We are a university robotics team that enters contests with robots in pairs. We need a pair of six-wheeled, radio-controlled contest robots: a lifter that gets under an opponent and raises it, and a climber that works over padded steps and prises. The first pair must reach our drivers this season.

1. The robots are separate, and each turns on the spot.
2. At a standstill, the lifter raises 4 kg at the tip of its lifting tool, and the climber 3 kg.
3. Each tool goes from the floor to upright in 6 s, and holds its load with the power off.
4. Each robot drives at 0.9 m/s or more on a flat floor, and runs hard for 15 minutes on a charge.
5. They work in the dry, on soft mats and on paving. The lifter must catch low edges. The climber must not hang up when the edge of a step lies under its middle.
6. Each fits a start box 500 mm long, 400 mm wide and 550 mm high with its tool raised.
7. The pair weighs at most 16 kg.
8. They get rammed and fall off steps. A knock on a wheel must not wreck its motor, and a damaged wheel bearing is changed between rounds with hand tools.
9. They use the packs that we own: six-cell lithium polymer, 22.2 V, 3 Ah, 43 x 135 x 40 mm, 480 g, with XT60 plugs. Drivers disconnect and charge them without tools.
10. Each robot has a stop button within reach. Releasing it must not start anything.
11. We build two pairs a year. Aim for €8,000 a pair in materials, bought parts and outside work, with no tooling charges.

**Design reasoning**

### What a round asks of each robot

The lifting tools set the torque. The lifter's edge stands 211 mm from its pivot, so 4 kg asks 4 x 9.81 x 0.211 = 8.3 N m. The climber's longer nose reaches 298 mm, so 3 kg asks 8.8 N m. With the arms' own weight I estimate 8.9 and 9.4 N m. Two tools so close in torque can share one drive.

For knocks I take 1.6 kN on one wheel, about 24 times the weight of a 6.8 kg robot.

### One motor per wheel, tail to tail

One motor a side with belts would need fewer motors, but a thrown belt stops three wheels. Instead, ten of the twelve wheels each get the same bought 36 mm planetary gearmotor, 24 V, 20 W, 26.9:1, with its driver inside. Two lie on one axle line, tail to tail. Their faces are 204 mm apart and they are 89.3 mm long, which leaves 25 mm between them for the leads and keeps the robots inside 400 mm.

Each gives 0.038 x 26.9 x 0.81 = 0.83 N m rated, and 1.7 at its current limit. Six lifter wheels pull 6 x 0.83 / 0.055 = 90 N against a weight of 67 N, so on a smooth floor they slip before they stall. Four climber wheels pull 55 N rated and 115 N at the limit.

### A cartridge takes the knocks

A wheel straight on the motor's shaft would put 1.6 kN into the gearbox. Instead, a turned cap carries a 7075 hub in two ball bearings 37 mm apart. The cap's nose reaches into the wheel, so the wheel's middle is only 3.5 mm beyond the outer bearing. A knock at the wheel's middle puts 1.6 x 40.5 / 37 = 1.75 kN on that bearing, under its 2.25 kN static rating, but one on a claw wheel's outer plate alone puts 2.6 kN on it and may dent its tracks. The hub slides on the 8 mm motor shaft and is held by a set screw. All ten caps are alike.

On the climber, a knock from ahead or behind on one wheel also bends a bulkhead, and puts 1.6 x 224 / 148 = 2.42 kN on the nearer side plate. In the bulkhead's 29 mm neck I estimate 430 MPa in bending and 210 MPa in shear, together 560 MPa. Aluminium 6061 yields at about 275 MPa, and the rear bulkhead has only 1 mm to a tray bar and can't grow thicker. Both are therefore of 42CrMo4 steel, heat-treated to yield at 750 MPa or more.

### Claws on the lifter, tyres on the climber

Plain tyres would roll more smoothly but would not hook an edge. Each lifter wheel is two 4 mm claw plates, 110 mm over the pads, whose longer fingers reach out to 144 mm. This costs load while driving, as the check shows.

The climber uses bought 120 x 60 mm model truck wheels. Its 96 mm middle wheels stand 41 mm off a flat floor and meet only a step's edge, so two more planetary motors would be poor value. One worm gearmotor turns both through an 8 mm axle: 0.038 x 31 x 0.6 = 0.71 N m. A belly plate between these wheels and the rear axle slides over the edge.

### One worm box for both arms

A spur pair could lift the load, but would need a brake to hold it. A single-start worm has a lead angle of 4.3 degrees and locks itself. A 43.8:1 spur gearmotor turns it against a 25-tooth bronze wheel: 0.038 x 43.8 x 25 x 0.66 x 0.43 = 11.8 N m rated, above both needs, and 17.7 N m at the current limit.

At that limit the worm pushes along its axis with 17.7 / 0.01875 = 944 N. Two angular contact bearings take it, not the motor. The 12 mm pivot shaft, taken as a 9.5 mm round at its keyways, sees 105 MPa in shear, which 7075 aluminium bears, as it yields in shear at about 290 MPa. Posts stop both ends of travel.

### Where cheap laminate is enough

Two pairs a year pay for no mould, and the price rules out epoxy laminate everywhere. Frames and arms are routed from phenolic laminate. An arm's two dowels, 11 mm from the axis, press on 5 mm of laminate with 17,700 / 11 / 2 = 805 N each, or 54 MPa, if one arm takes the full limit; edgewise it crushes at about 160 MPa. Claws and scoop bend harder, so they are G10.

Routing leaves round inside corners, so tab slots run past their tabs and mortises are relieved. Caps, hubs and housings are turned, which keeps their seats in line. Gear cases, axle blocks and bulkheads are milled. The wedge plate is 2 mm aluminium, cut and bent with a 4 mm radius, and the working edges are 0.8 mm spring steel. The small brackets are sawn from stock angle.

### Pack, stop and leads

The lifter's pack lies between the middle and rear axles, to balance the scoop, on a steel floor that shields it from below. On both robots the pack plugs into an outside XT60 socket, beside its balance plug. The stop button and a controller output lie in series with the motor relay's coil, so the robot must be armed again by radio after a stop. Seven motors can draw 16.8 A at their limits, under the 20 A main fuse.

Every motor is fixed to its chassis, so no lead crosses a joint. The motor leads have slack to let the board down by 60 mm while it is plugged.

### Building and mending

Cartridges and worm boxes are put together on the bench. Axles, worm box and cross members then stand on one side plate, and the other closes the frame. Pack and board go in from below on their own plates, then come decks or lid, tools and wheels.

To change a bearing of a wheel that has its own motor, take off the wheel, loosen the set screw through the hole in the cap's nose, undo four screws and pull the cartridge. A spare cartridge goes in, because the bearings are pressed. The climber's middle hubs come off outward too, with a set screw and three bolts each. Changing a wheel motor on the lifter means opening its frame.

### Check against the brief

1. **Separate, turning on the spot:** met in layout, with the left and right wheels that stand on the floor driven independently. Grip in a turn is to be tested.
2. **4 kg and 3 kg:** met for torque. The lifter's balance is missed: I estimate that it tips at 4.8 kg on its front pads, which is to be tested, but if it halts on its fingers, it can tip below 4 kg. Each wheel needs a sensor by which the controller stops it on a pad; a middle wheel left up on its finger would lean the robot toward its load. Where the six sensors sit, and how their leads reach the board, which has no sockets for them, is still to be worked out. The climber's balance is to be tested: its 3 kg acts 216 mm ahead of its front axle, so its centre of mass must lie at least 3 x 216 / 7.2 = 90 mm behind that axle.
3. **6 s, holding unpowered:** time met by calculation at 22.2 V, where the climber's 136 degrees take 5.3 s. At the 20.3 V cut-off 5.8 s leaves too little for starting and for speed lost under load, so it must be timed with 3 kg, and the arm geared faster if it is late. The worm holds at rest: its efficiency implies a friction angle of 5.6 degrees, above its lead angle. Whether shaking makes it creep is to be tested.
4. **0.9 m/s:** met by calculation at 22.2 V, with 1.01 m/s for the lifter; its 0.92 m/s at cut-off is too close to count on and must be measured. **15 minutes:** to be tested; 3 Ah / 8.5 A gives 21 minutes, less what the cut-off leaves in the pack.
5. **Mats, paving, edges:** to be tested. The middle wheels reach 35 mm below the belly plate. Four rivets, flush underneath, join its fittings and stays to it, because screws with nuts would end 7 mm below it and might catch an edge.
6. **Start box:** met. The lifter is 444 x 350 x 371 mm and the climber 450 x 360 x 486 mm, each at the highest point of its tool's travel.
7. **16 kg:** estimated at 14.0 kg, with two steel bulkheads of 39 cm³ each, to be weighed.
8. **Knocks:** missed at the climber's mortises and in both arm drives, elsewhere to be tested. The axle lies 50 mm below the middle of the tenons, which stand 42 mm apart, so a knock from ahead or behind puts 2.42 / 2 + 1.6 x 50 / (2 x 42) = 2.16 kN on one of them. It bears on only 3.7 x 3.7 mm of laminate between the mortise's reliefs, which makes 158 MPa, three times what an arm's dowels ask, and the front mortises and the lower rear ones have only 6 mm of laminate between them and the plate's edge. Taller tenons, or metal round the mortises, are still to be worked out. The three M3 screws of each climber axle tube carry 1.6 x 125 = 200 N m, about 3.4 kN on the worst one. That is over the 2.9 kN proof load of class 8.8, so they must be of class 12.9 or thicker. **Bearing change with hand tools:** met only with a spare cartridge at hand; new bearings are pressed in on the bench.
9. **Packs:** met for fit and plugs, and met without tools on the lifter only. A rammed pack can catch fire on charge, so it must come out first, by fasteners that a hand turns. The lifter's pack floor hangs on four M3 screws with 12 mm knobs. At 0.3 N m by hand each grips with about 0.5 kN, so friction holds 4 x 0.5 x 0.15 = 0.3 kN, while floor and pack push with 0.16 kN at 24 times their weight. These screws have no thread locker and may shake loose, so drivers must tighten them before each round; whether they stay tight through one is to be tested. On the climber the need is missed: taking the pack out takes a hex key, which drivers must use before each charge until this is mended. Its hand-turned fasteners belong on the ends of the tray's bars, to bring the belly plate down too; its stays share two screws with the rear axle, which must stay tight, so they need a joint of their own, still to be worked out.
10. **Stop:** met for reach, with the lifter's button on top between its decks and the climber's on its right side, above the tyres. That releasing it starts nothing also needs the controller to drop its output at each stop, which must be proved on both robots before release.
11. **€8,000, this season:** not costed, and delivery not shown; prices and delivery times must be asked of the suppliers before release. Phenolic plates, one worm box used twice, one cap used ten times and no tooling serve it.

Weak spots, which I accept except for the arm drives:

- The lifter drives with only 2 kg, because a claw rolling over its finger touches up to 44 mm behind its axle.
- The climber's middle axle pulls only 31 N at its limit, and its wheels cannot turn at different speeds.
- The arm drives have no clutch, so a blow on a raised tool goes into the gear teeth. This stays open: 1.6 kN on the climber's lip would make 477 N m, 27 times the drive's limit, so a slipping clutch in each arm drive must be worked out.
- The frames are open, and the bearings' lips are the only seals.

The model that follows still lacks five things that I ask for here: the lifter's wheel sensors, the climber's hand-turned pack fasteners with a joint for its stays, stronger mortises, a slipping clutch in each arm drive, and axle tube screws that are thicker or stated to be of class 12.9. All five must be in it before I release it.

design.py (build123d, millimetres) builds the pieces and their assembly, and ends with product, the parts list, where each made piece names the folder of its shop programs. Its other words: bodies: what moves as one, the first standing still; joins: how the copies of a body hold; joints: a tree, each at 0 in the pose drawn; stops: copies that meet at the end of a range; couples: gears, screws, belts and cables; rolls: how it runs on the floor; cables: drawn only; order: each copy with the way it comes from, and how far; show: about six seconds of the product at work; along: threaded on before the wire is fixed; wobbles: wheels off centre; yearly: how many are made in a year; spec: the ratings, loads, sizes and flows of such a product; drives: what moves each axis; tools: tool points with their payload. Part 1 of 4:

FILE: design.py
from collections import defaultdict, namedtuple
from math import acos, atan2, cos, degrees, hypot, pi, radians, sin, tan

from build123d import *

# Each robot has its own frame: x forward, y across, z up. Flat plates are drawn in their own x, y.

UP = (Align.CENTER, Align.CENTER, Align.MIN)
DOWN = (Align.CENTER, Align.CENTER, Align.MAX)
SIDES = (-1, 1)
Drilling = namedtuple("Drilling", "at along d depth tapped", defaults=[True])


def polar(r, angle, centre=(0, 0)):
    return centre[0] + r * cos(radians(angle)), centre[1] + r * sin(radians(angle))


def bolt_circle(d, start=45, count=4):
    return [polar(d / 2, start + 360 * k / count) for k in range(count)]


def grid(x, y):
    return [(i * x / 2, j * y / 2) for i in SIDES for j in SIDES]


def shifted(points, by):
    return [(p[0] + by[0], p[1] + by[1], *p[2:]) for p in points]


def rotated(points, angle):
    return [(*polar(hypot(*p[:2]), degrees(atan2(p[1], p[0])) + angle), *p[2:]) for p in points]


# ---- Stock and screws; each screw that has no lock nut goes in with medium thread locker, except the four with knobs under the lifter's pack
PLATE, ARM_PLATE, SHELF_PLATE, SKIN, SPRING_STRIP, BAR = 4, 5, 3, 2, 0.8, 8
PITCH = {3: 0.5, 4: 0.7}
CLEAR = {3: 3.4, 4: 4.5}
TAP_RUN_OUT = 4  # pitches of drilled hole under a thread
THROUGH, INTO_BORE = 1.5, 2.3  # a tap goes so far past a through hole, and into a round bore
LEAD_IN = 0.4
PLAY = 0.05  # taken off a spigot
SLIP = 0.02  # taken off a shaft that slides into a bearing or a hub
TAB_PLAY = 0.3
REAMING, REAM_RUN_OUT = 0.2, 1  # left by the drill, which goes so much deeper than the reamer
ANGLE_LEG, ANGLE_WALL, ANGLE_L, ANGLE_HOLE = 20, 2, 18, 14  # brackets are sawn from aluminium angle 20 x 20 x 2
CAP_HEAD = {3: (5.5, 3, 2.5), 4: (7, 4, 3)}  # ISO 4762: across, high, key
BUTTON_HEAD = {3: (5.7, 1.65, 2), 4: (7.6, 2.2, 2.5)}  # ISO 7380
LOCK_NUT = {3: (5.5, 2.4, 4), 4: (7, 2.9, 5)}  # ISO 10511: across flats, hexagon, overall
WASHER, WHEEL_WASHER = (4.3, 9, 0.8), (4.3, 16, 1.2)
KEY, KEYWAY_SHAFT, KEYWAY_HUB = 4, 2.5, 1.8  # DIN 6885 for a 12 mm shaft
HUB_KEY, WHEEL_KEY = 14, 20

# ---- 36 mm brushless planetary gearmotor, 24 V, with its driver inside
MOTOR_D, GEARBOX_L, MOTOR_L = 36, 32.3, 89.3
MOTOR_BOSS_D, MOTOR_BOSS_H, MOTOR_THREAD = 22, 1.3, 7.7
MOTOR_SEAMS, MOTOR_SEAM = (7.5, GEARBOX_L - 4.5, MOTOR_L - 12), 0.4  # behind its face: the gearbox's two end plates, and the driver's cap
MOTOR_SEAT_D, MOTOR_SEAT_LEAD = MOTOR_BOSS_D + SLIP, 0.3  # a boss may be 0.2 under size: each seat is bored to suit its motor, which lines the shaft up with the hub
MOTOR_HOLES = bolt_circle(28)
MOTOR_SHAFT_D, MOTOR_SHAFT_L, MOTOR_FLAT, MOTOR_FLAT_L, MOTOR_SHAFT_IN = 8, 21.3, 3, 15, 12
MOTOR_VOLTS, MOTOR_AMPS, MOTOR_NM, MOTOR_RPM, GEARBOX_EFFICIENCY = 24, 1.2, 0.038, 5100, 0.81  # rated, before the gearbox
GEAR_RATIO = 26.9
VOLTS, WHEEL_AMPS, ARM_AMPS = 22.2, 2.5, 1.8  # the pack, and the currents that the controller allows
MOTOR_SET = 18.5  # from its face to the set screw by which a hub grips the flat

# ---- 37 mm spur gearmotor of each arm, with the same brushless motor and driver; its shaft stands 7 under its middle
SPUR_D, SPUR_FRONT, SPUR_GEARS, SPUR_CAN, SPUR_CAP_D, SPUR_L = 37, 8, 24, 55, 26, 72
SPUR_OFFSET, SPUR_BOSS_D, SPUR_BOSS_H, SPUR_THREAD = 7, 12, 6, 5.5
SPUR_HOLES = [polar(31 / 2, a, (SPUR_OFFSET, 0)) for a in (-90, -30, 30, 90)]
SPUR_SHAFT_D, SPUR_SHAFT_L, SPUR_FLAT, SPUR_SET = 6, 21, 2.5, 10
SPUR_RATIO, SPUR_EFFICIENCY = 43.8, 0.66

# ---- 58 x 40 worm gearmotor of the climber's middle axle, with the same motor and driver, and a hollow shaft
WORM_BOX, WORM_BOX_END, WORM_BOX_CORNER, WORM_BOX_THREAD, CAN_D, CAN_L = (58, 40, 36), 18, 6, 7.5, 35.5, 50
WORM_BOX_HOLES, HOLLOW_SHAFT_D, HOLLOW_SHAFT_PROUD = shifted(grid(48, 30), (WORM_BOX[0] / 2 - WORM_BOX_END, 0)), 12, 1
CAN_END = WORM_BOX[0] - WORM_BOX_END + CAN_L
MIDDLE_RATIO, MIDDLE_EFFICIENCY = 31, 0.6

# ---- Ball bearings
Bearing = namedtuple("Bearing", "bore outside width inner_ring flange_d flange balls", defaults=[0, 0, False])
HUB_BEARING = Bearing(15, 28, 7, 19.2)  # 6902
BACK_BEARING = Bearing(15, 24, 5, 17.9)  # 6802
WORM_BEARING = Bearing(10, 26, 8, 16.4, balls=True)  # 7000, angular contact
BOX_BEARING = Bearing(12, 21, 5, 14.9, 23, 1.1, True)  # F6801
PIVOT_BEARING = Bearing(8, 16, 5, 10.4, 18, 1.1, True)  # F688
PRESS_IN_METAL, PRESS_IN_LAMINATE = 0.02, 0.02  # taken off a seat; the thin rings in the plates take only a light press, and their flanges locate them
HUB_SEAT, WORM_JOURNAL = HUB_BEARING.bore + 0.01, WORM_BEARING.bore + 0.01  # m5
CIRCLIP_T, CIRCLIP_GROOVE, CIRCLIP_SLOT, CIRCLIP_LUG, CIRCLIP_BACK, CIRCLIP_EAR, CIRCLIP_GAP, CIRCLIP_HOLE = 1, 14.3, 1.1, 3.6, 2.2, 3.4, 3.3, 1.7  # DIN 471, 15 x 1

# ---- Wheel drive: distances from the robot's middle plane, the same in both robots
# Cap, hub and two bearings make a cartridge that carries the wheel by itself. The cap's nose reaches into the wheel, so that the bearings
# stand 37 apart with the outer one under the wheel's middle; a hole in the nose leads to the hub's set screw
MOTOR_FACE, HUB_START, CAP_SEAT, NOSE = 102, 104.5, 114, 36
MOTOR_TAIL = MOTOR_FACE - MOTOR_L
VENT, VENT_AT = 3, 4.8  # in each housing, beyond the motor wall
MOTOR_WALL, RELIEF_WALL, RELIEF_START, RELIEF_END = 3, 1.2, 9, 2  # the housings are recessed round the motor
CAP_D, CAP_FLANGE, CAP_PILOT, CAP_PILOT_L, CAP_NOSE_D, CAP_LIP_D, CAP_LIP = 47, 3, 34, 7, 32, 22, 2
CAP_ROOM_D, CAP_RELIEF_D, CAP_SHOULDER = 26, 29, 2  # the nose is recessed between its root and the outer bearing's shoulder
CAP_HOLES, CAP_THREAD = bolt_circle(41), 6
CAP_BORE, BACK_FLOOR, BACK_BORE = HUB_BEARING.outside - PRESS_IN_METAL, BACK_BEARING.width - CAP_PILOT_L, BACK_BEARING.outside - PRESS_IN_METAL / 2
CAP_RELIEF_ENDS = (CAP_FLANGE + CAP_SHOULDER, NOSE - HUB_BEARING.width - CAP_SHOULDER)
CAP_RELIEF = [(CAP_ROOM_D, CAP_RELIEF_ENDS[0]), *[(CAP_RELIEF_D, z) for z in CAP_RELIEF_ENDS], (CAP_ROOM_D, CAP_RELIEF_ENDS[1])]
CAP_DRILLINGS = [*[Drilling((*p, CAP_FLANGE), (0, 0, -1), CLEAR[3], CAP_FLANGE, False) for p in CAP_HOLES],
                 Drilling((CAP_NOSE_D / 2, 0, MOTOR_FACE + MOTOR_SET - CAP_SEAT), (-1, 0, 0), CLEAR[4], (CAP_NOSE_D - CAP_ROOM_D) / 2 + 0.5, False)]
HUB_GROOVE = CAP_SEAT - CAP_PILOT_L - CIRCLIP_SLOT - HUB_START
HUB_COLLAR_D, HUB_COLLAR_L, HUB_BORE_L, HUB_THREAD = 19, 2, 19.5, 10
HUB_WAIST_D, HUB_SEAT_L, HUB_RAMP = 14.5, 8, 1  # the outer bearing passes the waist freely
WHEEL_SEAT = CAP_SEAT + NOSE + HUB_COLLAR_L
HEX, HEX_CORNERS, HEX_L = 12, 13.2, 5  # the 12 mm hexagon of model car wheels

# ---- Claw wheel: three claws, each a toothed pad round the axle that runs out into a straight finger; the inner plate has the longer fingers
# A claw is drawn with its knuckle, where pad and finger meet, straight under the axle
CLAWS, CLAW_R, CLAW_TURN, CLAW_PAD, CLAW_HEEL = 3, 55, -20, 42, (7, 5)  # the heel's length beyond the pad, and its radius
FINGER_W, INNER_FINGER, OUTER_FINGER, FINGER_ROOT, CLAW_THROAT = 11, 44, 32, (-11, -42, 7), (-18, -20, 9)
CLAW_TEETH, CLAW_HOLE, CLAW_NOTCH, CLAW_POST_R = 4, 3.4, 5, 46  # teeth on a pad; a finger's have the same pitch
CLAW_WINDOW = [(32, 1), (47, 15), (32, 29)]  # its corners: from the axle, and degrees from the knuckle
STANDOFF_D, STANDOFF_L = 6, 35
CLAW_START = 128
CLAW_OUTER = CLAW_START + PLATE + STANDOFF_L
# The outer plate sits on the hub's hexagon; the inner one is centred by a drum, which reaches back over the cap's nose
DRUM_D, DRUM_INSIDE, DRUM_WALL, DRUM_BOSS_D, DRUM_BORE = 36, 33.4, 2.5, 18, 14
DRUM_FLOOR, DRUM_L = WHEEL_SEAT - CLAW_START, CLAW_OUTER - CLAW_START

# ---- Model car wheels: tyre across, wide, bead across, shoulder radius, tread depth, lugs a side, lug width
BIG_WHEEL, SMALL_WHEEL = (120, 60, 56, 16, 3.5, 18, 10), (96, 38, 48, 10, 2.5, 20, 7.5)
TYRE_START, RIM_WEB, RIM_BOSS_D, RIM_LIP, RIM_SPOKES, RIM_SPOKE_W = 120, 3, 20, 6.5, 5, 6

# ---- Worm box, packed with grease and the same in both robots; its origin is the middle of the pivot shaft. Worm and wheel are a bought set
MODULE, TEETH, WORM_D, BACKLASH, WORM_EFFICIENCY = 1.5, 25, 20, 0.15, 0.43
WORM_LEAD = pi * MODULE  # one start: at 4.3 degrees the worm locks itself
WORM_Z = -(MODULE * TEETH + WORM_D) / 2
WORM_TIP_D, WORM_ROOT_D = WORM_D + 2 * MODULE, WORM_D - 2.5 * MODULE
WORM_GROOVE = WORM_LEAD / 2 + BACKLASH - 2.5 * MODULE * tan(radians(20))  # its width at the root
WORM_HALF, WORM_HUB_D, WORM_ENDS, WORM_SET, WORM_FLAT = 11, 16, (-17, 23), 17, (4.5, 6)  # the flat under its set screw: from the axis, and long
CASE_X, CASE_W, CASE_H, ROOM_R, ROOM_X, ROOM_H, ROOM_CORNER = 32, 40, 52, 22.5, 16, 42, 8.5
CROWN_R, COVER_WALL, COVER_FOOT, COVER_FILLET = 30, 3, (36, 7), 5.5
FLANGE_T, FLANGE_H, FLANGE_RISE, FLANGE_WALL, FLANGE_ROOM_D, FLANGE_SINK, FLANGE_SINK_D, FLANGE_SLOT = 7, 49, 2, 5, 21, 3.3, 6, 5
CASE_BORE, FLANGE_HOLES, FLANGE_THREAD = WORM_BEARING.outside, shifted(grid(41, 32), (FLANGE_RISE, 0)), 6.5  # one bore takes both bearings and the pilot of the motor flange
LIFT_MOTOR_X = -CASE_X - FLANGE_T
# The worm lies between two bearings, which stand face to face between that pilot and the retainer; the shim is chosen for 0 to 0.05 of end play
RETAINER_T, SHIM = 3, (19, CASE_BORE, 1)
WORM_START, WORM_END = WORM_ENDS[0] - WORM_BEARING.width, WORM_ENDS[1] + WORM_BEARING.width
FLANGE_PILOT_L = CASE_X + WORM_START
WORM_HEAD_D, WORM_HEAD_START, WORM_BORE_L = 14, LIFT_MOTOR_X + SPUR_BOSS_H + 0.5, 15  # the worm shaft's head takes the gearmotor's shaft
PIVOT_D = BOX_BEARING.bore
GEAR_FACE, GEAR_RIM_D, GEAR_HUB_D, GEAR_L = 12, MODULE * (TEETH + 3), 22, 24
SPACER_D, GEAR_END = 14.8, CASE_W / 2 - BOX_BEARING.flange - 0.1  # the wheel and two spacers fill the room between the inner rings, and keep both bearings in their seats
COVER_HOLES, CASE_HOLES, POST_HOLES = ([(s * x, z) for s in SIDES] for x, z in ((30.5, COVER_FOOT[1] / 2), (28, -12), (16, -46)))
DOWEL_D, DOWEL_L, DOWELS = 3, 10, [(s * 27.5, -40) for s in SIDES]  # they fix the centre distance of worm and wheel
DOWEL_DRILLINGS = [Drilling((x, s * CASE_W / 2, z), (0, -s, 0), DOWEL_D - PRESS_IN_METAL, DOWEL_L - PLATE, False) for s in SIDES for x, z in DOWELS]
CASE_DRILLINGS = [*[Drilling((x, s * CASE_W / 2, z), (0, -s, 0), d, deep) for s in SIDES for holes, d, deep in ((CASE_HOLES, 3, 7), (POST_HOLES, 4, 9)) for x, z in holes],
                  *[Drilling((s * CASE_X, y, WORM_Z + z), (-s, 0, 0), 3, FLANGE_THREAD) for s in SIDES for z, y in FLANGE_HOLES]]
COVER_DRILLINGS = [Drilling((*p, s * CASE_W / 2), (0, 0, -s), 3, 8) for s in SIDES for p in COVER_HOLES]
CHEEK_X, CHEEK_FOOT, CHEEK_OUT = 36, -55, CASE_W / 2 + PLATE
CHEEK_SHOULDER = [(CHEEK_X, 9, 4), (*polar(CROWN_R, 38), 0)]
ARM_HUB_D, ARM_HUB_L, ARM_HOLES, ARM_DOWELS = 30, 16, bolt_circle(22), bolt_circle(22, 0, 2)
ARM_HUB_DRILLINGS = [*[Drilling((*p, ARM_HUB_L), (0, 0, -1), 3, 9) for p in ARM_HOLES], Drilling((ARM_HUB_D / 2, 0, ARM_HUB_L / 2), (-1, 0, 0), 4, ARM_HUB_D / 2 - 5)]
ARM_DOWEL_DRILLINGS = [Drilling((*p, ARM_HUB_L), (0, 0, -1), DOWEL_D - PRESS_IN_METAL, DOWEL_L - ARM_PLATE + 0.5, False) for p in rotated(ARM_DOWELS, 90)]  # they clock both arms alike
SENSOR_D, SENSOR_H, SENSOR_EAR, SENSOR_ROTOR_D, SENSOR_COLLAR_D, SENSOR_END, SENSOR_SET = 30, 8, 3, 16, 20, 15.5, 12
POST_D, POST_THREAD = 10, 11
HEEL_ROOT, HEEL_TIP, HEEL_W = 40, 55, 12  # each arm has a heel, which meets the rear post at the upper end of the range

# ---- Clevis block between the scoop and its arm
BLOCK_L, BLOCK_W, BLOCK_H, BLOCK_WEB, BLOCK_PIN = 20, 29, 14, 3, 10
BLOCK_SLOT, BLOCK_HOLES = ARM_PLATE + 0.3, grid(11, 19)
BLOCK_DRILLINGS = [*[Drilling((*p, -BLOCK_H), (0, 0, 1), 3, BLOCK_H + THROUGH) for p in BLOCK_HOLES], Drilling((0, BLOCK_W / 2, -BLOCK_PIN), (0, -1, 0), CLEAR[4], BLOCK_W / 2, False), Drilling((0, -BLOCK_W / 2, -BLOCK_PIN), (0, 1, 0), 4, BLOCK_W / 2)]
BEND_R, BLADE_CORNER, EDGE_BREAK = 4, 3, 0.2

# ---- Electrics, the same in both robots
BATTERY, BATTERY_PAD, STRAP_W, STRAP_T, STRAP_Y = (43, 135, 40), 2, 20, 1.5, 33
BATTERY_TOP = BATTERY_PAD + BATTERY[2]  # over its floor
MAIN_FUSE, MOTOR_FUSE, LOGIC_FUSE, SHUNT_MILLIOHMS = 20, 2.5, 1, 50
BOARD, BOARD_T, BOARD_LIFT, BOARD_HOLES = (70, 136), 1.6, 8, grid(62, 128)
LANE = 10  # between the motor sockets, which stand in one row; two leads cross as they leave their axle
MOTOR_SOCKETS = {(axle, s): (0, -s * k * LANE) for k, axle in enumerate(("middle", "rear", "front"), 1) for s in SIDES}
ARM_SOCKET, BATTERY_SOCKET = (0, 0), (-22, -43)
POWER_SOCKET, STOP_SOCKET, RECEIVER_SOCKET, SENSOR_SOCKET = ((x, 61) for x in (-19.5, -6.5, 6.5, 19.5))
POWER_WAYS, SIGNAL_WAYS, STOP_WAYS, MOTOR_WAYS, BALANCE_WAYS = 2, 3, 4, 6, 7  # no plug fits a socket of another kind
PLUG_PITCH, PLUG_H, XT60, XT60_PITCH, XT60_H = 2.5, 10, (15.6, 8), 7.2, 24
INLET_FLANGE, INLET_BODY, INLET_PLUG_H, INLET_HOLES = (34, 16, 2), (18.6, 11.2, 12), 14, [(s * 12.5, 0) for s in SIDES]  # XT60 panel socket
RECEIVER, CLIP, CLIP_LEAD = (47, 26, 15), (8, 14, 7), 3.5
MOTOR_LEAD, BATTERY_LEAD, BALANCE_LEAD, SIGNAL_LEAD, THIN_LEAD = 4.5, 3.2, 3, 2, 1.5
LEAD_WINDOW, LEAD_WINDOW_CORNER, LEAD_OFFSET, LEAD_ASIDE = (26, 14), 4.5, 3, 2.6  # in each axle: a motor's plug passes it beside the other lead
POWER_BARREL, POWER_HOLE, POWER_HEAD, POWER_KNOB, POWER_TRAVEL, POWER_DEPTH, POWER_TAB, POWER_TAB_X = 19, 19.2, 22, 14.5, 2.5, 30, 7, 4.75
STOP_BARREL, STOP_HOLE, STOP_COLLAR, STOP_HEAD, STOP_NUT, STOP_RISE, STOP_TRAVEL = 16, 16.2, (20, 5), (30, 14), (20, 4), 27, 4  # 16 mm emergency stop
STOP_STEM, STOP_PANEL, STOP_ARROW_R = 0.82 * STOP_BARREL, 2, 0.19 * STOP_HEAD[0]  # its nut is drawn for that panel
STOP_THREAD, STOP_COUPLING, STOP_BLOCK, STOP_DEPTH, STOP_TAB, STOP_TABS = 9.5, 6, (8.8, 17.8), 28, (2.8, 0.5, 6), grid(8.8, 13.3)
NUB_BARREL, NUB_HOLE, NUB_COLLAR, NUB_STEM, NUB_CAP, NUB_RISE, NUB_TRAVEL = 12, 12.2, (14, 3), 8, (12, 12), 18, 2.5  # the lifter's small stop button
NUB_THREAD, NUB_PITCH, NUB_NUT, NUB_BODY_D, NUB_DEPTH, NUB_TAB, NUB_TAB_X = 10, 0.75, (14, 2), 10.5, 18, (0.5, 2.8, 5), 2.5

# ---- Lifter
LIFTER_AXLES, AXLE_Z = {"rear": -150, "middle": 0, "front": 150}, CLAW_R
LIFTER_HALF, LIFT_PIVOT, LIFT_RANGE = CAP_SEAT - PLATE, (138, 163), [-7, 129]  # from stop to stop; the strip meets the floor at 124, and presses on it beyond
SIDE_END, SIDE_FOOT, SIDE_TOP = 198, 20, 116
NOSE_R = AXLE_Z - SIDE_FOOT  # round the front axle, well inside the claws, which meet a step first
NOSE_CORNER = LIFTER_AXLES["front"] + NOSE_R * tan(radians(40))
LIFTER_SIDE = [(-SIDE_END, SIDE_FOOT, 28), (NOSE_CORNER, SIDE_FOOT, NOSE_R), (SIDE_END, 120, 20), (172, 140, 20), (152, 182, 18), (120, 182, 14), (92, SIDE_TOP, 50), (-SIDE_END, SIDE_TOP, 15)]
SIDE_SPARES = [(-190, 88), (-177, 82), (-190, 57)]  # spare holes at the tail
ARM_FRONT, ARM_FRONT_STOP = [(23, -18, 17), (-10, 77, 10)], 0.74  # the arm's front edge, and the share of it at which it lands on its post
ARM_EDGE = Vector(ARM_FRONT[1][:2]) - Vector(ARM_FRONT[0][:2])
STOP_POST = tuple((Vector(ARM_FRONT[0][:2]) + ARM_EDGE * ARM_FRONT_STOP + ARM_EDGE.normalized().cross(Vector(0, 0, POST_D / 2))).rotate(Axis.Z, -LIFT_RANGE[1]))[:2]
HOUSING_D, HOUSING_START, SLEEVE_D, SLEEVE_L, SLEEVE_BORE = 48, 32, 40, 80, 36.4
HOUSING_L, HOUSING_WALL = LIFTER_HALF - HOUSING_START, MOTOR_FACE - HOUSING_START
WINDOW_W, WINDOW_L, WINDOW_CORNER, WINDOW_AT = 13, 40, 4.5, 36
HOUSING_SET, HOUSING_SETS, HOUSING_SEAM, SEAM_W, SEAM_DEPTH = 4.5, (0, 90), 7.5, 1, 0.4  # two set screws, and a groove beside them
SLEEVE_VENT, SLEEVE_VENT_AT, SLEEVE_TILT = 4, 20, 45  # the window for the leads looks up by this angle, toward the board
SPINE_FOOT, SPINE_TOP, SPINE_POST = 90, 134, (-72, 106)
SPINE_HEAD = [(-CHEEK_X, CHEEK_FOOT, 10), (CHEEK_X, CHEEK_FOOT, 8), (48, -44, 8), (48, -28, 8), *CHEEK_SHOULDER, *[(-x, z, r) for x, z, r in CHEEK_SHOULDER[::-1]], (-56, SPINE_TOP - LIFT_PIVOT[1], 15)]
SPINE = [(-160, SPINE_FOOT, 6), (90, SPINE_FOOT, 10), *shifted(SPINE_HEAD, LIFT_PIVOT), (-138, SPINE_TOP, 30), (-160, 118, 10)]
# Pack and board each lie between two bars, and come out downward on a floor of their own; the pack lies as far aft as the rear axle allows
BATTERY_BARS, BOARD_BARS, LIFTER_BAR_HOLES = (-132, -72), (22, 112), (-70, 70)
LIFTER_BARS, FLOOR_MARGIN = (*BATTERY_BARS, *BOARD_BARS), 6
LIFTER_FLOOR_TOP = SIDE_FOOT + SKIN
PACK_KNOB = (CAP_HEAD[3][0] - PRESS_IN_METAL, 12, 4)  # pressed on the screws of the pack's floor, so that a hand turns them
LIFTER_BATTERY_X, LIFTER_BOARD_X, FLOOR_VENT, FLOOR_VENT_Y = sum(BATTERY_BARS) / 2, sum(BOARD_BARS) / 2, (48, 20), 88
SHELF_X, SHELF_L, SHELF_Z, SHELF_TAB, SHELF_CLIP_X = -119, 42, 84, 26, -103
LIFTER_INLET, LIFTER_PARKING = (-129, -88), (-129, -58)  # on the shelf, in the open behind the deck
RIDGE_X, RIDGE_L, RIDGE_Z, RIDGE_TAB, RIDGE_TABS = -72, 128, 124, 16, (-49, 49)
LIFTER_POWER_X, LIFTER_RECEIVER_X, RIDGE_SLOT_X = -23, -60, -91  # on the ridge, open from above between the decks
LIFTER_STOP_X, SWITCH_PLATE, SWITCH_LIFT, SWITCH_HOLES = -112, (32, 20), 15, [(s * 11.5, 0) for s in SIDES]  # the stop stands over the ridge, on a plate of its own
DECK_X, DECK_W, DECK_SLOPE, DECK_SLOT = (-120, 58), 87, 15, 3.5
DECK_BLOCKS, DECK_SCREW_V, DECK_SCREW_X, DECK_BLOCK_SCREW_X = (-97, 3.5), 77, 11, 5
DECK_TEE, DECK_CHEVRONS, DECK_NOTCH = (-105, -72, 17), [(-3, 6, 8), (21, 13, 16), (46, 19, 24)], (42, 25)
DECK_BLOCK_L, DECK_BLOCK_W, DECK_BLOCK_Z, DECK_BLOCK_SCREW_Z = 30, 23, 121, 5
LIFT_ARM_Y, SCOOP_AT, SCOOP_ANGLE = 96, (4, 122), 34
SCOOP_W, SCOOP_L, SCOOP_T, SCOOP_BLOCKS = 350, 72, 2.5, (21.5, 61.5)
STRIP_START, STRIP_ANGLE, STRIP_LEG, STRIP_SCREWS = 50, 68, 38, [(67, y + s * 4) for y in (-146, 0, 146) for s in SIDES]

# ---- Climber; its origin is the middle of the rear axle
CLIMBER_AT, CLIMBER_LEAN, CLIMBER_TURN = (238, -87, 68.6), 3, -4
CLIMBER_AXLES, MIDDLE_AXLE = {"rear": (0, 0), "front": (330, 0)}, (143, 29)
CLIMBER_HALF, WEDGE_PIVOT, WEDGE_RANGE = 72, (248, 128), [-37, 138]  # from stop to stop; with all wheels down, the lip meets the floor at 136, and presses on it beyond
BELLY, BACK, NOTCH_R = 17, 120, 13.5
NOTCH = shifted([(-NOTCH_R, BELLY - MIDDLE_AXLE[1], 3), *[(s * NOTCH_R, NOTCH_R, NOTCH_R - 0.5) for s in SIDES], (NOTCH_R, BELLY - MIDDLE_AXLE[1], 3)], MIDDLE_AXLE)  # round a middle hub
CLIMBER_SIDE = [(26, BELLY, 6), *NOTCH, (304, BELLY, 6), (304, 98, 20), (252, 150, 16), (212, 134, 10), (202, BACK, 6), (8, BACK, 10), (8, 70, 10), (26, 50, 10)]
SIDE_WINDOW, SIDE_WINDOW_AT = (16, 24), (245, 52)
AXLE_BLOCK_R, AXLE_BLOCK_W, AXLE_BLOCK_BACK, AXLE_BLOCK_SEAT, AXLE_SOCKET = 26, 50, 32, 34, 45
BACK_WINDOW, BACK_WINDOW_CORNER = (30, 27), 5  # through block and bulkhead, between their screws
AXLE_TUBE_D, AXLE_BORE, AXLE_SPIGOT_L, COLLAR_D, COLLAR_T = 47, 42, 8, 52, 4
COLLAR_HOLES, COLLAR_EAR, COLLAR_THREAD = bolt_circle(53, 0, 3), 4, 7.5
LOBE_R, LOBE_AT, LOBE_ANGLE, LOBE_START, LOBE_RAMP, LOBE_HOLE = 10, 21, 10, 24, 14, 6  # one collar screw and its key pass along the lobe
AXLE_VENT_ANGLES = (70, 110, 160)  # to each side of the lobe
AXLE_TUBE_L, AXLE_WALL = CAP_SEAT - AXLE_BLOCK_W / 2, MOTOR_FACE - AXLE_BLOCK_W / 2
# Each bulkhead stands in the side plates on four tenons, which take the blows; the screws only hold the plates on
BULKHEAD_T, BULKHEAD_Z, BULKHEAD_SCREWS, BULKHEAD_HOLES, BULKHEAD_DIP = 6, (25, 75), (44, 56), grid(40, 22), (24, 42, 56)
TENON, TENON_PLAY, TENON_RELIEF, MORTISE_RELIEF = 8, 0.1, 7, 2.2  # a mortise's corners are relieved sideways, so its ends bear on the tenon's whole width
TENONS = (BULKHEAD_Z[0] + TENON / 2, BULKHEAD_Z[1] - TENON / 2)
BULKHEAD_DRILLINGS = [Drilling((s * CLIMBER_HALF, z, BULKHEAD_T / 2), (-s, 0, 0), 3, 9) for s in SIDES for z in BULKHEAD_SCREWS]
AXLE_BLOCK_SCREWS = rotated(COLLAR_HOLES, LOBE_ANGLE)
AXLE_BLOCK_DRILLINGS = [*[Drilling((-AXLE_BLOCK_BACK, up, across), (1, 0, 0), 4, 7.5) for across, up in BULKHEAD_HOLES], *[Drilling((*p, s * AXLE_BLOCK_W / 2), (0, 0, -s), 3, COLLAR_THREAD) for s in SIDES for p in AXLE_BLOCK_SCREWS]]
# The middle wheels stand 41 off a flat floor and bear only on the edge of a step, so one slim axle turns both. Distances are from the middle plane
STUB_START, STUB_STEP, STUB_NECK_D, STUB_D, STUB_SET, MIDDLE_SEAT = 48, 64, 16, 25, 56, 134
STUB_BORE_L, STUB_SHOULDER_D, STUB_SHOULDER_L, MIDDLE_AXLE_L = 21, 17.5, 1, 136
CARRIER_SPACER, CARRIER_L, CARRIER_D, CARRIER_FLANGE_D, CARRIER_FLANGE, CARRIER_ROOM_D = 10, 43, 28, 46, 4, 22
CARRIER_START, CARRIER_HOLES = CLIMBER_HALF + PLATE + CARRIER_SPACER, [polar(19, a) for a in (-100, 0, 100)]  # its x points away from the belly
# Their gearmotor leans back between the pack and the arm's motor, on a plate that two posts hold to the left side
MIDDLE_LEAN, MIDDLE_POSTS, MIDDLE_EAR, MIDDLE_CORNER = 30, [(30, s * 27) for s in SIDES], 7, 5
MIDDLE_MOTOR = Plane((MIDDLE_AXLE[0], CASE_W / 2, MIDDLE_AXLE[1]), x_dir=Vector(0, 0, 1).rotate(Axis.Y, -MIDDLE_LEAN), z_dir=(0, 1, 0)).location
# A belly plate slides over the edge of the step. It hangs on two fittings, and two slanting stays brace the rear axle against it
BELLY_Z, BELLY_SPACER, STAY_W, STAY_TAB, STAY_HOLE, STAY_ANGLE = 16, 3, 14, 14, 6, 45
# Rivets join fittings and stays to the plate: flush underneath, where a nut could catch the edge, and closed on top over a washer
RIVET, RIVET_HOLE, RIVET_HEAD, RIVET_WASHER, RIVET_CLOSED = 3, 3.1, (5.4, 1.2), (6, 0.5), (4.5, 1)  # across and high
RIVET_L = SKIN + SHELF_PLATE + RIVET_WASHER[1] + RIVET_CLOSED[1]
# Pack and board each hang on a tray under two bars, and come out through the belly
TRAY_Z, BATTERY_TRAY, BOARD_TRAY, TRAY_BAR_IN = 22, (71.5, 66), (234, 100), 4.5  # middle and length of each tray
LID_X, LID_BARS, CLIMBER_BAR_HOLES, LID_VENT, LID_VENTS, LID_NOTCH = (12, 186), (32, 128), (-45, 45), (104, 11), (56, 80, 104), (135, 30)
# The stop and the pack's plugs face out of the right side, where a hand passes between the tyres, on the wheels and on the tail
CLIMBER_STOP, CLIMBER_INLET, CLIMBER_PARKING, PACK_WINDOW, PACK_WINDOW_AT = (80, 95), (22, 95), (57, 58), (12, 28), (53, 89)
CLIMBER_POWER, CLIMBER_RECEIVER = (205, 69), (150, 96)
WEDGE_ARM_Y = 65.5
WEDGE_ARM_NECK, WEDGE_ARM_BACK = [(-5, 60, 10), (-8, 104, 20), (-14, 116, 6), (7, 219, 14)], [(-53, 90, 8), (-58, 54, 15), (-38, 12, 20)]
WEDGE_AT, WEDGE_W, WEDGE_LEGS, WEDGE_ANGLE = (-52, 99), 2 * WEDGE_ARM_Y + ARM_PLATE, (58, 109), 14  # the plate is flush with the arms' sides
WEDGE_TIP = 103  # the arms end so far along the nose
WEDGE_BRACKETS, BRACKET_PITCH, CLAMP_W = (13, 10, 80), 10, 9  # one on the first leg, two on the nose
LIP_START, LIP_ANGLE, LIP_LEG = 68, 36, 30


# ================================================================ sketches and features

def rounded(corners):
    """An outline through (x, y, radius) corners."""
    with BuildSketch() as outline:
        Polygon(*[c[:2] for c in corners], align=None)
        for x, y, r in corners:
            if r:
                fillet(outline.vertices().sort_by_distance((x, y, 0))[0], r)
    return outline.sketch


def belted(circles):
    """The outline of a belt round (x, y, radius) circles, which are taken anticlockwise."""
    with BuildSketch() as outline:
        with BuildLine():
            runs = []
            for (*a, ra), (*b, rb) in zip(circles, [*circles[1:], circles[0]]):
                side = degrees(atan2(b[1] - a[1], b[0] - a[0]) - acos((ra - rb) / hypot(b[0] - a[0], b[1] - a[1])))
                runs.append(Line(polar(ra, side, a), polar(rb, side, b)))
            for before, after in zip(runs, [*runs[1:], runs[0]]):
                TangentArc(before @ 1, after @ 0, tangent=before % 1)
        make_face()
    return outline.sketch


def turned(outside, inside=None):
    """The half section of a turned piece, from (diameter, z) rows."""
    inside = inside or [(0, outside[0][1]), (0, outside[-1][1])]
    with BuildSketch(Plane.XZ) as section:
        Polygon(*[(d / 2, z) for d, z in (*outside, *inside[::-1])], align=None)
    return section.sketch


def chamfered(d, z0, z1, by=LEAD_IN):
    """Rows of a plain round with both ends chamfered; a negative chamfer suits a bore."""
    return [(d - 2 * by, z0), (d, z0 + abs(by)), (d, z1 - abs(by)), (d - 2 * by, z1)]


def holes(d, points):
    with Locations(*points):
        Circle(d / 2, mode=Mode.SUBTRACT)


def slots(length, width, points, rotation=0):
    with Locations(*points):
        SlotOverall(length, width, rotation=rotation, mode=Mode.SUBTRACT)


def tab_slots(tab, thickness, points, rotation=0):
    slots(tab + thickness + 2 * TAB_PLAY, thickness + TAB_PLAY, points, rotation)


def drill(drillings):
    for hole in drillings:
        with Locations(Plane(hole.at, z_dir=hole.along)):
            Cylinder(hole.d / 2, hole.depth, align=UP, mode=Mode.SUBTRACT)
            if hole.tapped:
                Cylinder((hole.d - PITCH[hole.d]) / 2, hole.depth + TAP_RUN_OUT * PITCH[hole.d], align=UP, mode=Mode.SUBTRACT)


def ring_groove(d, z, width):
    """A square groove round a turned piece, down to a diameter d."""
    with BuildSketch(Plane.XY.offset(z)) as ring:
        Circle(d)
        Circle(d / 2, mode=Mode.SUBTRACT)
    extrude(ring.sketch, width, mode=Mode.SUBTRACT)


def shaft_bore(d, start, depth):
    """A reamed blind bore with its lead-in."""
    end = start + depth
    revolve(turned([(d + 2 * LEAD_IN, start), (d, start + LEAD_IN), (d, end), (d - REAMING, end), (d - REAMING, end + REAM_RUN_OUT)]), Axis.Z, mode=Mode.SUBTRACT)


def set_screw_hole(outside, bore, z):
    return Drilling((outside / 2, 0, z), (-1, 0, 0), 4, (outside - bore) / 2 + INTO_BORE)


def shaft_flat(at, start, length):
    with Locations((at, 0, start)):
        Box(at, 4 * at, length, align=(Align.MIN, Align.CENTER, Align.MIN), mode=Mode.SUBTRACT)


def hub_keyway(z0, z1):
    with Locations((0, 0, z0)):
        Box(PIVOT_D / 2 + KEYWAY_HUB, KEY, z1 - z0, align=(Align.MIN, Align.CENTER, Align.MIN), mode=Mode.SUBTRACT)


def tabbed(length, half, tab, tabs):
    """A plate between two walls, with tabs through them and a relief at each tab's root."""
    with BuildSketch() as plate:
        RectangleRounded(length, 2 * half - TAB_PLAY, 2)
        with Locations(*[(x, 0) for x in tabs]):
            RectangleRounded(tab, 2 * (half + PLATE), 1)
        holes(3.2, [(x + s * (tab / 2 + 1.6), t * (half - TAB_PLAY / 2)) for x in tabs for s in SIDES for t in SIDES])
    return plate.sketch


def after_bend(leg, angle, thickness):
    """Where the second leg of a bent sheet begins, on its underside; a positive angle folds up."""
    centre = thickness + BEND_R if angle > 0 else -BEND_R
    return Pos(leg, 0, centre) * Rot(0, -angle, 0) * Pos(0, 0, -centre)


def bent(legs, angle, thickness):
    """The section of a sheet that is bent by the same angle between each leg and the next."""
    start = Location()
    spot = lambda place, x, z: ((place * Pos(x, 0, z)).position.X, (place * Pos(x, 0, z)).position.Z)
    with BuildSketch(Plane.XZ) as section:
        with BuildLine():
            Line((0, 0), (0, thickness))
            for leg in legs[:-1]:
                half, end = (start * after_bend(leg, turn, thickness) for turn in (angle / 2, angle))
                for z in (0, thickness):
                    Line(spot(start, 0, z), spot(start, leg, z))
                    ThreePointArc(spot(start, leg, z), spot(half, 0, z), spot(end, 0, z))
                start = end
            Polyline(spot(start, 0, 0), spot(start, legs[-1], 0), spot(start, legs[-1], thickness), spot(start, 0, thickness))
        make_face()
    return section.sketch


def against(post, stop, corners):
    """Corners of an arm, given as (from the pivot, aside) of the line to the post that it meets at that stop."""
    return rotated(corners, degrees(atan2(post[1], post[0])) + stop)


def heel(stop):
    return against(POST_HOLES[0], stop, [(HEEL_TIP, -POST_D / 2 - HEEL_W, 5), (HEEL_TIP, -POST_D / 2, 2), (HEEL_ROOT, -POST_D / 2, 4)])


def arm_holes():
    holes(PIVOT_D + 0.1, [(0, 0)])
    holes(CLEAR[3], ARM_HOLES)
    holes(DOWEL_D + PLAY, ARM_DOWELS)


def inlet_holes(place):
    """The cut-out and the screw holes of the pack's socket."""
    with Locations(place):
        RectangleRounded(INLET_BODY[0] + TAB_PLAY, INLET_BODY[1] + TAB_PLAY, 2, mode=Mode.SUBTRACT)
        holes(CLEAR[3], INLET_HOLES)


def block_screws(stations):
    return [(s + x, side * LIFT_ARM_Y + y) for s in stations for side in SIDES for x, y in BLOCK_HOLES]


def in_arm(frame, along, under):
    """A point at a blade, as it lies in the plane of the arm."""
    point = (frame * Pos(along, 0, -under)).position
    return point.X, point.Z


# ================================================================ wheel drives

def housing_relief(bore, outside, wall):
    wide = outside - 2 * RELIEF_WALL
    return [(bore, RELIEF_START), (wide, RELIEF_START), (wide, wall - RELIEF_END), (bore, wall - RELIEF_END)]


def housing_inside(bore, start, wall, end, relief):
    """Rows from the motor's room, through the wall that it is screwed to, to the pilot of the bearing cap."""
    return [(bore + 0.6, start), (bore, start + 0.3), *relief, (bore, wall), (MOTOR_SEAT_D + 2 * MOTOR_SEAT_LEAD, wall), (MOTOR_SEAT_D, wall + MOTOR_SEAT_LEAD), (MOTOR_SEAT_D, wall + MOTOR_WALL),
            (CAP_PILOT, wall + MOTOR_WALL), (CAP_PILOT, end - LEAD_IN), (CAP_PILOT + 2 * LEAD_IN, end)]


def housing_drillings(wall, end):
    return [*[Drilling((*p, wall + MOTOR_WALL), (0, 0, -1), CLEAR[3], MOTOR_WALL, False) for p in MOTOR_HOLES], *[Drilling((*p, end), (0, 0, -1), 3, CAP_THREAD) for p in CAP_HOLES]]


def vents(outside, wall, angles):
    return [Drilling((*polar(outside / 2, a), wall + VENT_AT), (*polar(-1, a), 0), VENT, (outside - CAP_PILOT) / 2 + 0.5, False) for a in angles]


HOUSING_OUTSIDE = chamfered(HOUSING_D, 0, HOUSING_L, 0.5)
HOUSING_RELIEF, AXLE_RELIEF = housing_relief(SLEEVE_D, HOUSING_D, HOUSING_WALL), housing_relief(AXLE_BORE, AXLE_TUBE_D, AXLE_WALL)
HOUSING_INSIDE = housing_inside(SLEEVE_D, 0, HOUSING_WALL, HOUSING_L, HOUSING_RELIEF)
HOUSING_DRILLINGS = [*housing_drillings(HOUSING_WALL, HOUSING_L), *vents(HOUSING_D, HOUSING_WALL, range(0, 360, 90)),
                     *[Drilling((*polar(HOUSING_D / 2, a), HOUSING_SET), (*polar(-1, a), 0), 4, (HOUSING_D - SLEEVE_D) / 2 + THROUGH) for a in HOUSING_SETS]]
LOBE_D = 2 * (LOBE_AT + LOBE_R)
AXLE_OUTSIDE = [(AXLE_SOCKET - 0.8, -AXLE_SPIGOT_L), (AXLE_SOCKET - PLAY, LEAD_IN - AXLE_SPIGOT_L), (AXLE_SOCKET - PLAY, 0), (LOBE_D + 1, 0), (LOBE_D + 1, COLLAR_T), (AXLE_TUBE_D, COLLAR_T),
                (AXLE_TUBE_D, LOBE_START), (LOBE_D + 1, LOBE_START + LOBE_RAMP), (LOBE_D + 1, AXLE_TUBE_L - LOBE_RAMP), (AXLE_TUBE_D + 1, AXLE_TUBE_L)]
AXLE_INSIDE = housing_inside(AXLE_BORE, -AXLE_SPIGOT_L, AXLE_WALL, AXLE_TUBE_L, AXLE_RELIEF)
LOBE_DRILLING = Drilling((*COLLAR_HOLES[0], AXLE_TUBE_L), (0, 0, -1), LOBE_HOLE, AXLE_TUBE_L - LOBE_START, False)
AXLE_DRILLINGS = [*housing_drillings(AXLE_WALL, AXLE_TUBE_L), *[Drilling((*p, 0), (0, 0, 1), CLEAR[3], COLLAR_T, False) for p in COLLAR_HOLES],
                  *vents(AXLE_TUBE_D, AXLE_WALL, [s * a for a in AXLE_VENT_ANGLES for s in SIDES])]
SLEEVE_OUTSIDE, SLEEVE_INSIDE = chamfered(SLEEVE_D - PLAY, -SLEEVE_L / 2, SLEEVE_L / 2), chamfered(SLEEVE_BORE, -SLEEVE_L / 2, SLEEVE_L / 2, -LEAD_IN)
SLEEVE_DRILLINGS = [Drilling((*polar(t * SLEEVE_D / 2, -SLEEVE_TILT), s * SLEEVE_VENT_AT), (*polar(-t, -SLEEVE_TILT), 0), SLEEVE_VENT, 4, False) for s in SIDES for t in SIDES]


def make_motor_housing():
    with BuildPart() as housing:
        revolve(turned(HOUSING_OUTSIDE, HOUSING_INSIDE), Axis.Z)
        ring_groove(HOUSING_D - 2 * SEAM_DEPTH, HOUSING_SEAM, SEAM_W)
        for plane in (Plane.XZ, Plane.YZ):
            with BuildSketch(plane):
                with Locations((0, WINDOW_AT)):
                    RectangleRounded(WINDOW_W, WINDOW_L, WINDOW_CORNER)
            extrude(amount=HOUSING_D, both=True, mode=Mode.SUBTRACT)
        drill(HOUSING_DRILLINGS)
    return housing.part


def lead_window(way):
    """The way out of an axle for two motor leads, with their plugs on."""
    with BuildSketch(Plane((0, 0, 0), x_dir=(0, 0, 1), z_dir=way)) as window:
        RectangleRounded(*LEAD_WINDOW, LEAD_WINDOW_CORNER)
    return window.sketch


def make_tail_sleeve():
    with BuildPart() as sleeve:
        revolve(turned(SLEEVE_OUTSIDE, SLEEVE_INSIDE), Axis.Z)
        extrude(lead_window((1, 0, 0)), SLEEVE_D, mode=Mode.SUBTRACT)
        drill(SLEEVE_DRILLINGS)
    return sleeve.part


def pear():
    """The section of an axle tube at its lobe."""
    return belted([(0, 0, AXLE_TUBE_D / 2), (LOBE_AT, 0, LOBE_R)])


def collar_outline():
    return belted([circle for p in COLLAR_HOLES for circle in ((*p, COLLAR_EAR), (0, 0, COLLAR_D / 2))])


def make_axle_tube():
    with BuildPart() as tube:
        extrude(collar_outline(), COLLAR_T)
        extrude(Pos(0, 0, COLLAR_T) * pear(), AXLE_TUBE_L - COLLAR_T)
        Cylinder(AXLE_TUBE_D / 2, AXLE_SPIGOT_L, align=DOWN)
        revolve(turned(AXLE_OUTSIDE, AXLE_INSIDE), Axis.Z, mode=Mode.INTERSECT)
        drill([*AXLE_DRILLINGS, LOBE_DRILLING])
    return tube.part


def axle_block_outline():
    front, upper, lower = ((*p, COLLAR_EAR + 0.5) for p in AXLE_BLOCK_SCREWS)
    seat = [(2 - AXLE_BLOCK_BACK, s * (2 - AXLE_BLOCK_SEAT / 2), 2) for s in SIDES]
    return belted([front, (0, 0, AXLE_BLOCK_R), upper, *seat, lower, (0, 0, AXLE_BLOCK_R)])


def back_window():
    with BuildSketch(Plane((0, 0, 0), x_dir=(0, 0, 1), z_dir=(-1, 0, 0))) as window:
        RectangleRounded(*BACK_WINDOW, BACK_WINDOW_CORNER)
    return window.sketch


def make_axle_block():
    with BuildPart() as block:
        extrude(axle_block_outline(), AXLE_BLOCK_W / 2, both=True)
        revolve(turned(chamfered(AXLE_SOCKET, -AXLE_BLOCK_W / 2, AXLE_BLOCK_W / 2, -LEAD_IN)), Axis.Z, mode=Mode.SUBTRACT)
        extrude(lead_window((0, 1, 0)), AXLE_BLOCK_BACK, mode=Mode.SUBTRACT)
        extrude(back_window(), AXLE_BLOCK_BACK, mode=Mode.SUBTRACT)
        drill(AXLE_BLOCK_DRILLINGS)
    return block.part


CAP_OUTSIDE = [(CAP_PILOT - 1, -CAP_PILOT_L), (CAP_PILOT - PLAY, 0.5 - CAP_PILOT_L), (CAP_PILOT - PLAY, 0), (CAP_D, 0), (CAP_D, CAP_FLANGE - 0.5), (CAP_D - 1, CAP_FLANGE),
               (CAP_NOSE_D, CAP_FLANGE), (CAP_NOSE_D, NOSE - 0.5), (CAP_NOSE_D - 1, NOSE)]
# From the back bearing's seat, through its lip, to the outer bearing's seat
CAP_BACK = [(BACK_BORE + 2 * LEAD_IN, -CAP_PILOT_L), (BACK_BORE, LEAD_IN - CAP_PILOT_L), (BACK_BORE, BACK_FLOOR), (CAP_LIP_D, BACK_FLOOR)]
CAP_ROOM = [(CAP_LIP_D, BACK_FLOOR + CAP_LIP), (CAP_ROOM_D, BACK_FLOOR + CAP_LIP)]
CAP_FRONT = [(CAP_ROOM_D, NOSE - HUB_BEARING.width), (CAP_BORE, NOSE - HUB_BEARING.width), (CAP_BORE, NOSE - LEAD_IN), (CAP_BORE + 2 * LEAD_IN, NOSE)]


def make_bearing_cap():
    with BuildPart() as cap:
        revolve(turned(CAP_OUTSIDE, [*CAP_BACK, *CAP_ROOM, *CAP_RELIEF, *CAP_FRONT]), Axis.Z)
        drill(CAP_DRILLINGS)
    return cap.part


def waist(start, end):
    """Rows of a hub between the seats of its two bearings."""
    return [(HUB_SEAT, start), (HUB_WAIST_D, start + HUB_RAMP), (HUB_WAIST_D, end - HUB_RAMP), (HUB_SEAT, end)]


def hub_end(foot, length):
    """Rows of the round that a hub's hexagon is milled from."""
    return [(HEX_CORNERS, foot), (HEX_CORNERS, foot + length - 0.7), (HEX - 0.2, foot + length)]


HUB_COLLAR = (CAP_SEAT + NOSE - HUB_START, WHEEL_SEAT - HUB_START)
HUB_WAIST = waist(HUB_GROOVE + HUB_SEAT_L, HUB_COLLAR[0] - HUB_SEAT_L)
HUB_ROOT = [(HUB_SEAT - 0.6, 0), (HUB_SEAT, 0.3), *HUB_WAIST, (HUB_SEAT, HUB_COLLAR[0]), *[(HUB_COLLAR_D, z) for z in HUB_COLLAR]]
HUB_SET = set_screw_hole(HUB_WAIST_D, MOTOR_SHAFT_D, MOTOR_FACE + MOTOR_SET - HUB_START)
TYRE_HUB = [*HUB_ROOT, *hub_end(HUB_COLLAR[1], HEX_L)]

# The claw hub's shoulder and its end each stop 0.2 short, so that the wheel's screw clamps plate and drum on the collar
CLAW_SHOULDER = CLAW_OUTER - 0.2 - HUB_START
CLAW_HUB = [*HUB_ROOT, *[(DRUM_BORE - SLIP, z) for z in (HUB_COLLAR[1], CLAW_SHOULDER)], *hub_end(CLAW_SHOULDER, PLATE)]


def hub_hexagon():
    with BuildSketch() as hexagon:
        RegularPolygon((HEX - PLAY) / 2, 6, major_radius=False)
    return hexagon.sketch


def make_hub(outside, groove=HUB_GROOVE, bore=HUB_BORE_L, set_screw=HUB_SET):
    with BuildPart() as hub:
        revolve(turned(outside), Axis.Z)
        with BuildSketch(Plane.XY.offset(outside[-3][1])):
            Circle(HUB_COLLAR_D / 2)
            add(hub_hexagon(), mode=Mode.SUBTRACT)
        extrude(amount=HEX_L, mode=Mode.SUBTRACT)
        ring_groove(CIRCLIP_GROOVE, groove, CIRCLIP_SLOT)
        shaft_bore(MOTOR_SHAFT_D, 0, bore)
        drill([set_screw, Drilling((0, 0, outside[-1][1]), (0, 0, -1), 4, HUB_THREAD)])
    return hub.part


def make_claw_hub():
    return make_hub(CLAW_HUB)


def make_tyre_hub():
    return make_hub(TYRE_HUB)


DRUM_OUTSIDE = [*chamfered(DRUM_D - PLAY, 0, DRUM_FLOOR + DRUM_WALL, 0.5), (DRUM_BOSS_D, DRUM_FLOOR + DRUM_WALL), *chamfered(DRUM_BOSS_D, 0, DRUM_L)[2:]]
DRUM_ROOM = [(DRUM_INSIDE + 0.4, 0), (DRUM_INSIDE, 0.2), (DRUM_INSIDE, DRUM_FLOOR), *chamfered(DRUM_BORE, DRUM_FLOOR, DRUM_L, -LEAD_IN)[:2], (DRUM_BORE, DRUM_L)]


def make_claw_drum():
    with BuildPart() as drum:
        revolve(turned(DRUM_OUTSIDE, DRUM_ROOM), Axis.Z)
    return drum.part


def on_claws(points):
    """The same points on each claw."""
    return [p for k in range(CLAWS) for p in rotated(points, CLAW_TURN + 360 * k / CLAWS)]


def on_pad(r, angle):
    return polar(r, angle - 90)


CLAW_POSTS = on_claws([on_pad(CLAW_POST_R, angle) for angle in (0, CLAW_PAD)])


def claw_outline(finger):
    tip, step = -finger - FINGER_W / 2, CLAW_PAD / CLAW_TEETH
    pitch = CLAW_R * radians(step)
    along = lambda r, teeth: on_pad(r, teeth * step) if teeth > 0 else (teeth * pitch, -r)  # so many teeth from the knuckle
    claw = [CLAW_THROAT, FINGER_ROOT, *[(tip, z, FINGER_W / 2 - 0.5) for z in (FINGER_W - CLAW_R, -CLAW_R)],
            (CLAW_R * tan(radians(CLAW_PAD / 2)), -CLAW_R, CLAW_R), *rotated([(CLAW_HEEL[0], -CLAW_R, CLAW_HEEL[1])], CLAW_PAD)]
    teeth = range(-int(finger / pitch), CLAW_TEETH)
    with BuildSketch() as outline:
        add(rounded(on_claws(claw)))
        holes(CLAW_NOTCH, on_claws([along(CLAW_R + 1, k + 0.5) for k in teeth]))
        holes(CLAW_HOLE, [*CLAW_POSTS, *on_claws([along(CLAW_R - FINGER_W / 2, k) for k in teeth if k])])
        with PolarLocations(0, CLAWS, CLAW_TURN):
            add(rounded([(*on_pad(*corner), 2) for corner in CLAW_WINDOW]), mode=Mode.SUBTRACT)
    return outline.sketch


def make_claw_plate():
    with BuildPart() as plate:
        with BuildSketch():
            add(claw_outline(OUTER_FINGER))
            add(rounded([(*polar((HEX + PLAY) / 2 / cos(pi / 6), a), 1.6) for a in range(30, 390, 60)]), mode=Mode.SUBTRACT)
        extrude(amount=PLATE)
    return plate.part


def make_inner_claw_plate():
    with BuildPart() as plate:
        with BuildSketch():
            add(claw_outline(INNER_FINGER))
            holes(DRUM_D, [(0, 0)])
        extrude(amount=PLATE)
    return plate.part


# ================================================================ worm box

def case_outline():
    return rounded([(-CASE_X, -CASE_H, 2), (CASE_X, -CASE_H, 2), (CASE_X, 0, 0), (-CASE_X, 0, 0)])


def gear_room():
    """Round for the wheel and open at the top, with a sump for the worm."""
    with BuildSketch() as room:
        Circle(ROOM_R)
        with Locations((0, -ROOM_H)):
            RectangleRounded(2 * ROOM_X, ROOM_H, ROOM_CORNER, align=(Align.CENTER, Align.MIN))
    return room.sketch


CASE_INSIDE = chamfered(CASE_BORE, -CASE_X, CASE_X, -LEAD_IN)
ON_WORM = Plane((0, 0, WORM_Z), x_dir=(0, 0, 1), z_dir=(1, 0, 0))


def make_gear_case():
    with BuildPart() as case:
        with BuildSketch(Plane.XZ):
            add(case_outline())
            add(gear_room(), mode=Mode.SUBTRACT)
        extrude(amount=CASE_W / 2, both=True)
        revolve(turned(CASE_INSIDE).moved(ON_WORM.location), Axis(ON_WORM.origin, ON_WORM.z_dir), mode=Mode.SUBTRACT)
        drill([*CASE_DRILLINGS, *[hole._replace(depth=hole.depth + 0.5) for hole in DOWEL_DRILLINGS]])
    return case.part


def cover_section():
    with BuildSketch() as section:
        Circle(CROWN_R)
        Rectangle(2 * COVER_FOOT[0], COVER_FOOT[1], align=(Align.CENTER, Align.MIN))
        Rectangle(2 * CROWN_R, CROWN_R, align=(Align.CENTER, Align.MAX), mode=Mode.SUBTRACT)
        fillet(section.vertices().group_by(Axis.Y)[1].filter_by_position(Axis.X, -CROWN_R, CROWN_R), COVER_FILLET)
        Circle(CROWN_R - COVER_WALL, mode=Mode.SUBTRACT)
    return section.sketch


def make_gear_cover():
    with BuildPart() as cover:
        extrude(cover_section(), CASE_W / 2, both=True)
        drill(COVER_DRILLINGS)
    return cover.part


FLANGE_DRILLINGS = [*[Drilling((*p, FLANGE_T), (0, 0, -1), CLEAR[3], FLANGE_T, False) for p in (*SPUR_HOLES, *FLANGE_HOLES)], *[Drilling((*p, FLANGE_T - FLANGE_SINK), (0, 0, 1), FLANGE_SINK_D, FLANGE_T, False) for p in SPUR_HOLES]]
FLANGE_PILOT_D, FLANGE_SEAT_D = CASE_BORE - PLAY, SPUR_BOSS_D + 0.1


def flange_outline():
    with BuildSketch() as outline:
        with Locations((FLANGE_RISE, 0)):
            RectangleRounded(FLANGE_H, CASE_W - 0.4, 3)
    return outline.sketch


def make_motor_flange():
    """It centres the gearmotor on the worm; a key reaches the set screw through the slot in its pilot."""
    with BuildPart() as flange:
        extrude(flange_outline(), FLANGE_T)
        Cylinder(FLANGE_PILOT_D / 2, FLANGE_T + FLANGE_PILOT_L, align=UP)
        chamfer(flange.edges().group_by(Axis.Z)[-1], LEAD_IN)
        Cylinder(FLANGE_SEAT_D / 2, FLANGE_T, align=UP, mode=Mode.SUBTRACT)
        with Locations((0, 0, FLANGE_WALL)):
            Cylinder(FLANGE_ROOM_D / 2, FLANGE_T + FLANGE_PILOT_L, align=UP, mode=Mode.SUBTRACT)
        with Locations((0, 0, FLANGE_T)):
            Box(CASE_BORE, FLANGE_SLOT, FLANGE_PILOT_L, align=(Align.MIN, Align.CENTER, Align.MIN), mode=Mode.SUBTRACT)
        drill(FLANGE_DRILLINGS)
    return flange.part


def make_bearing_retainer():
    with BuildPart() as retainer:
        with BuildSketch():
            add(flange_outline())
            holes(CLEAR[3], FLANGE_HOLES)
        extrude(amount=RETAINER_T)
    return retainer.part


WORM_SHAFT = [*chamfered(WORM_HEAD_D, WORM_HEAD_START, WORM_START)[:2], (WORM_HEAD_D, WORM_START), (WORM_JOURNAL, WORM_START), *chamfered(WORM_JOURNAL, WORM_START, WORM_END)[2:]]
WORM_SHAFT_SET = set_screw_hole(WORM_HEAD_D, SPUR_SHAFT_D, LIFT_MOTOR_X + SPUR_SET)


def make_worm_shaft():
    with BuildPart() as shaft:
        revolve(turned(WORM_SHAFT), Axis.Z)
        shaft_bore(SPUR_SHAFT_D, WORM_HEAD_START, WORM_BORE_L)
        shaft_flat(WORM_FLAT[0], WORM_SET - WORM_FLAT[1] / 2, WORM_FLAT[1])
        drill([WORM_SHAFT_SET])
    return shaft.part
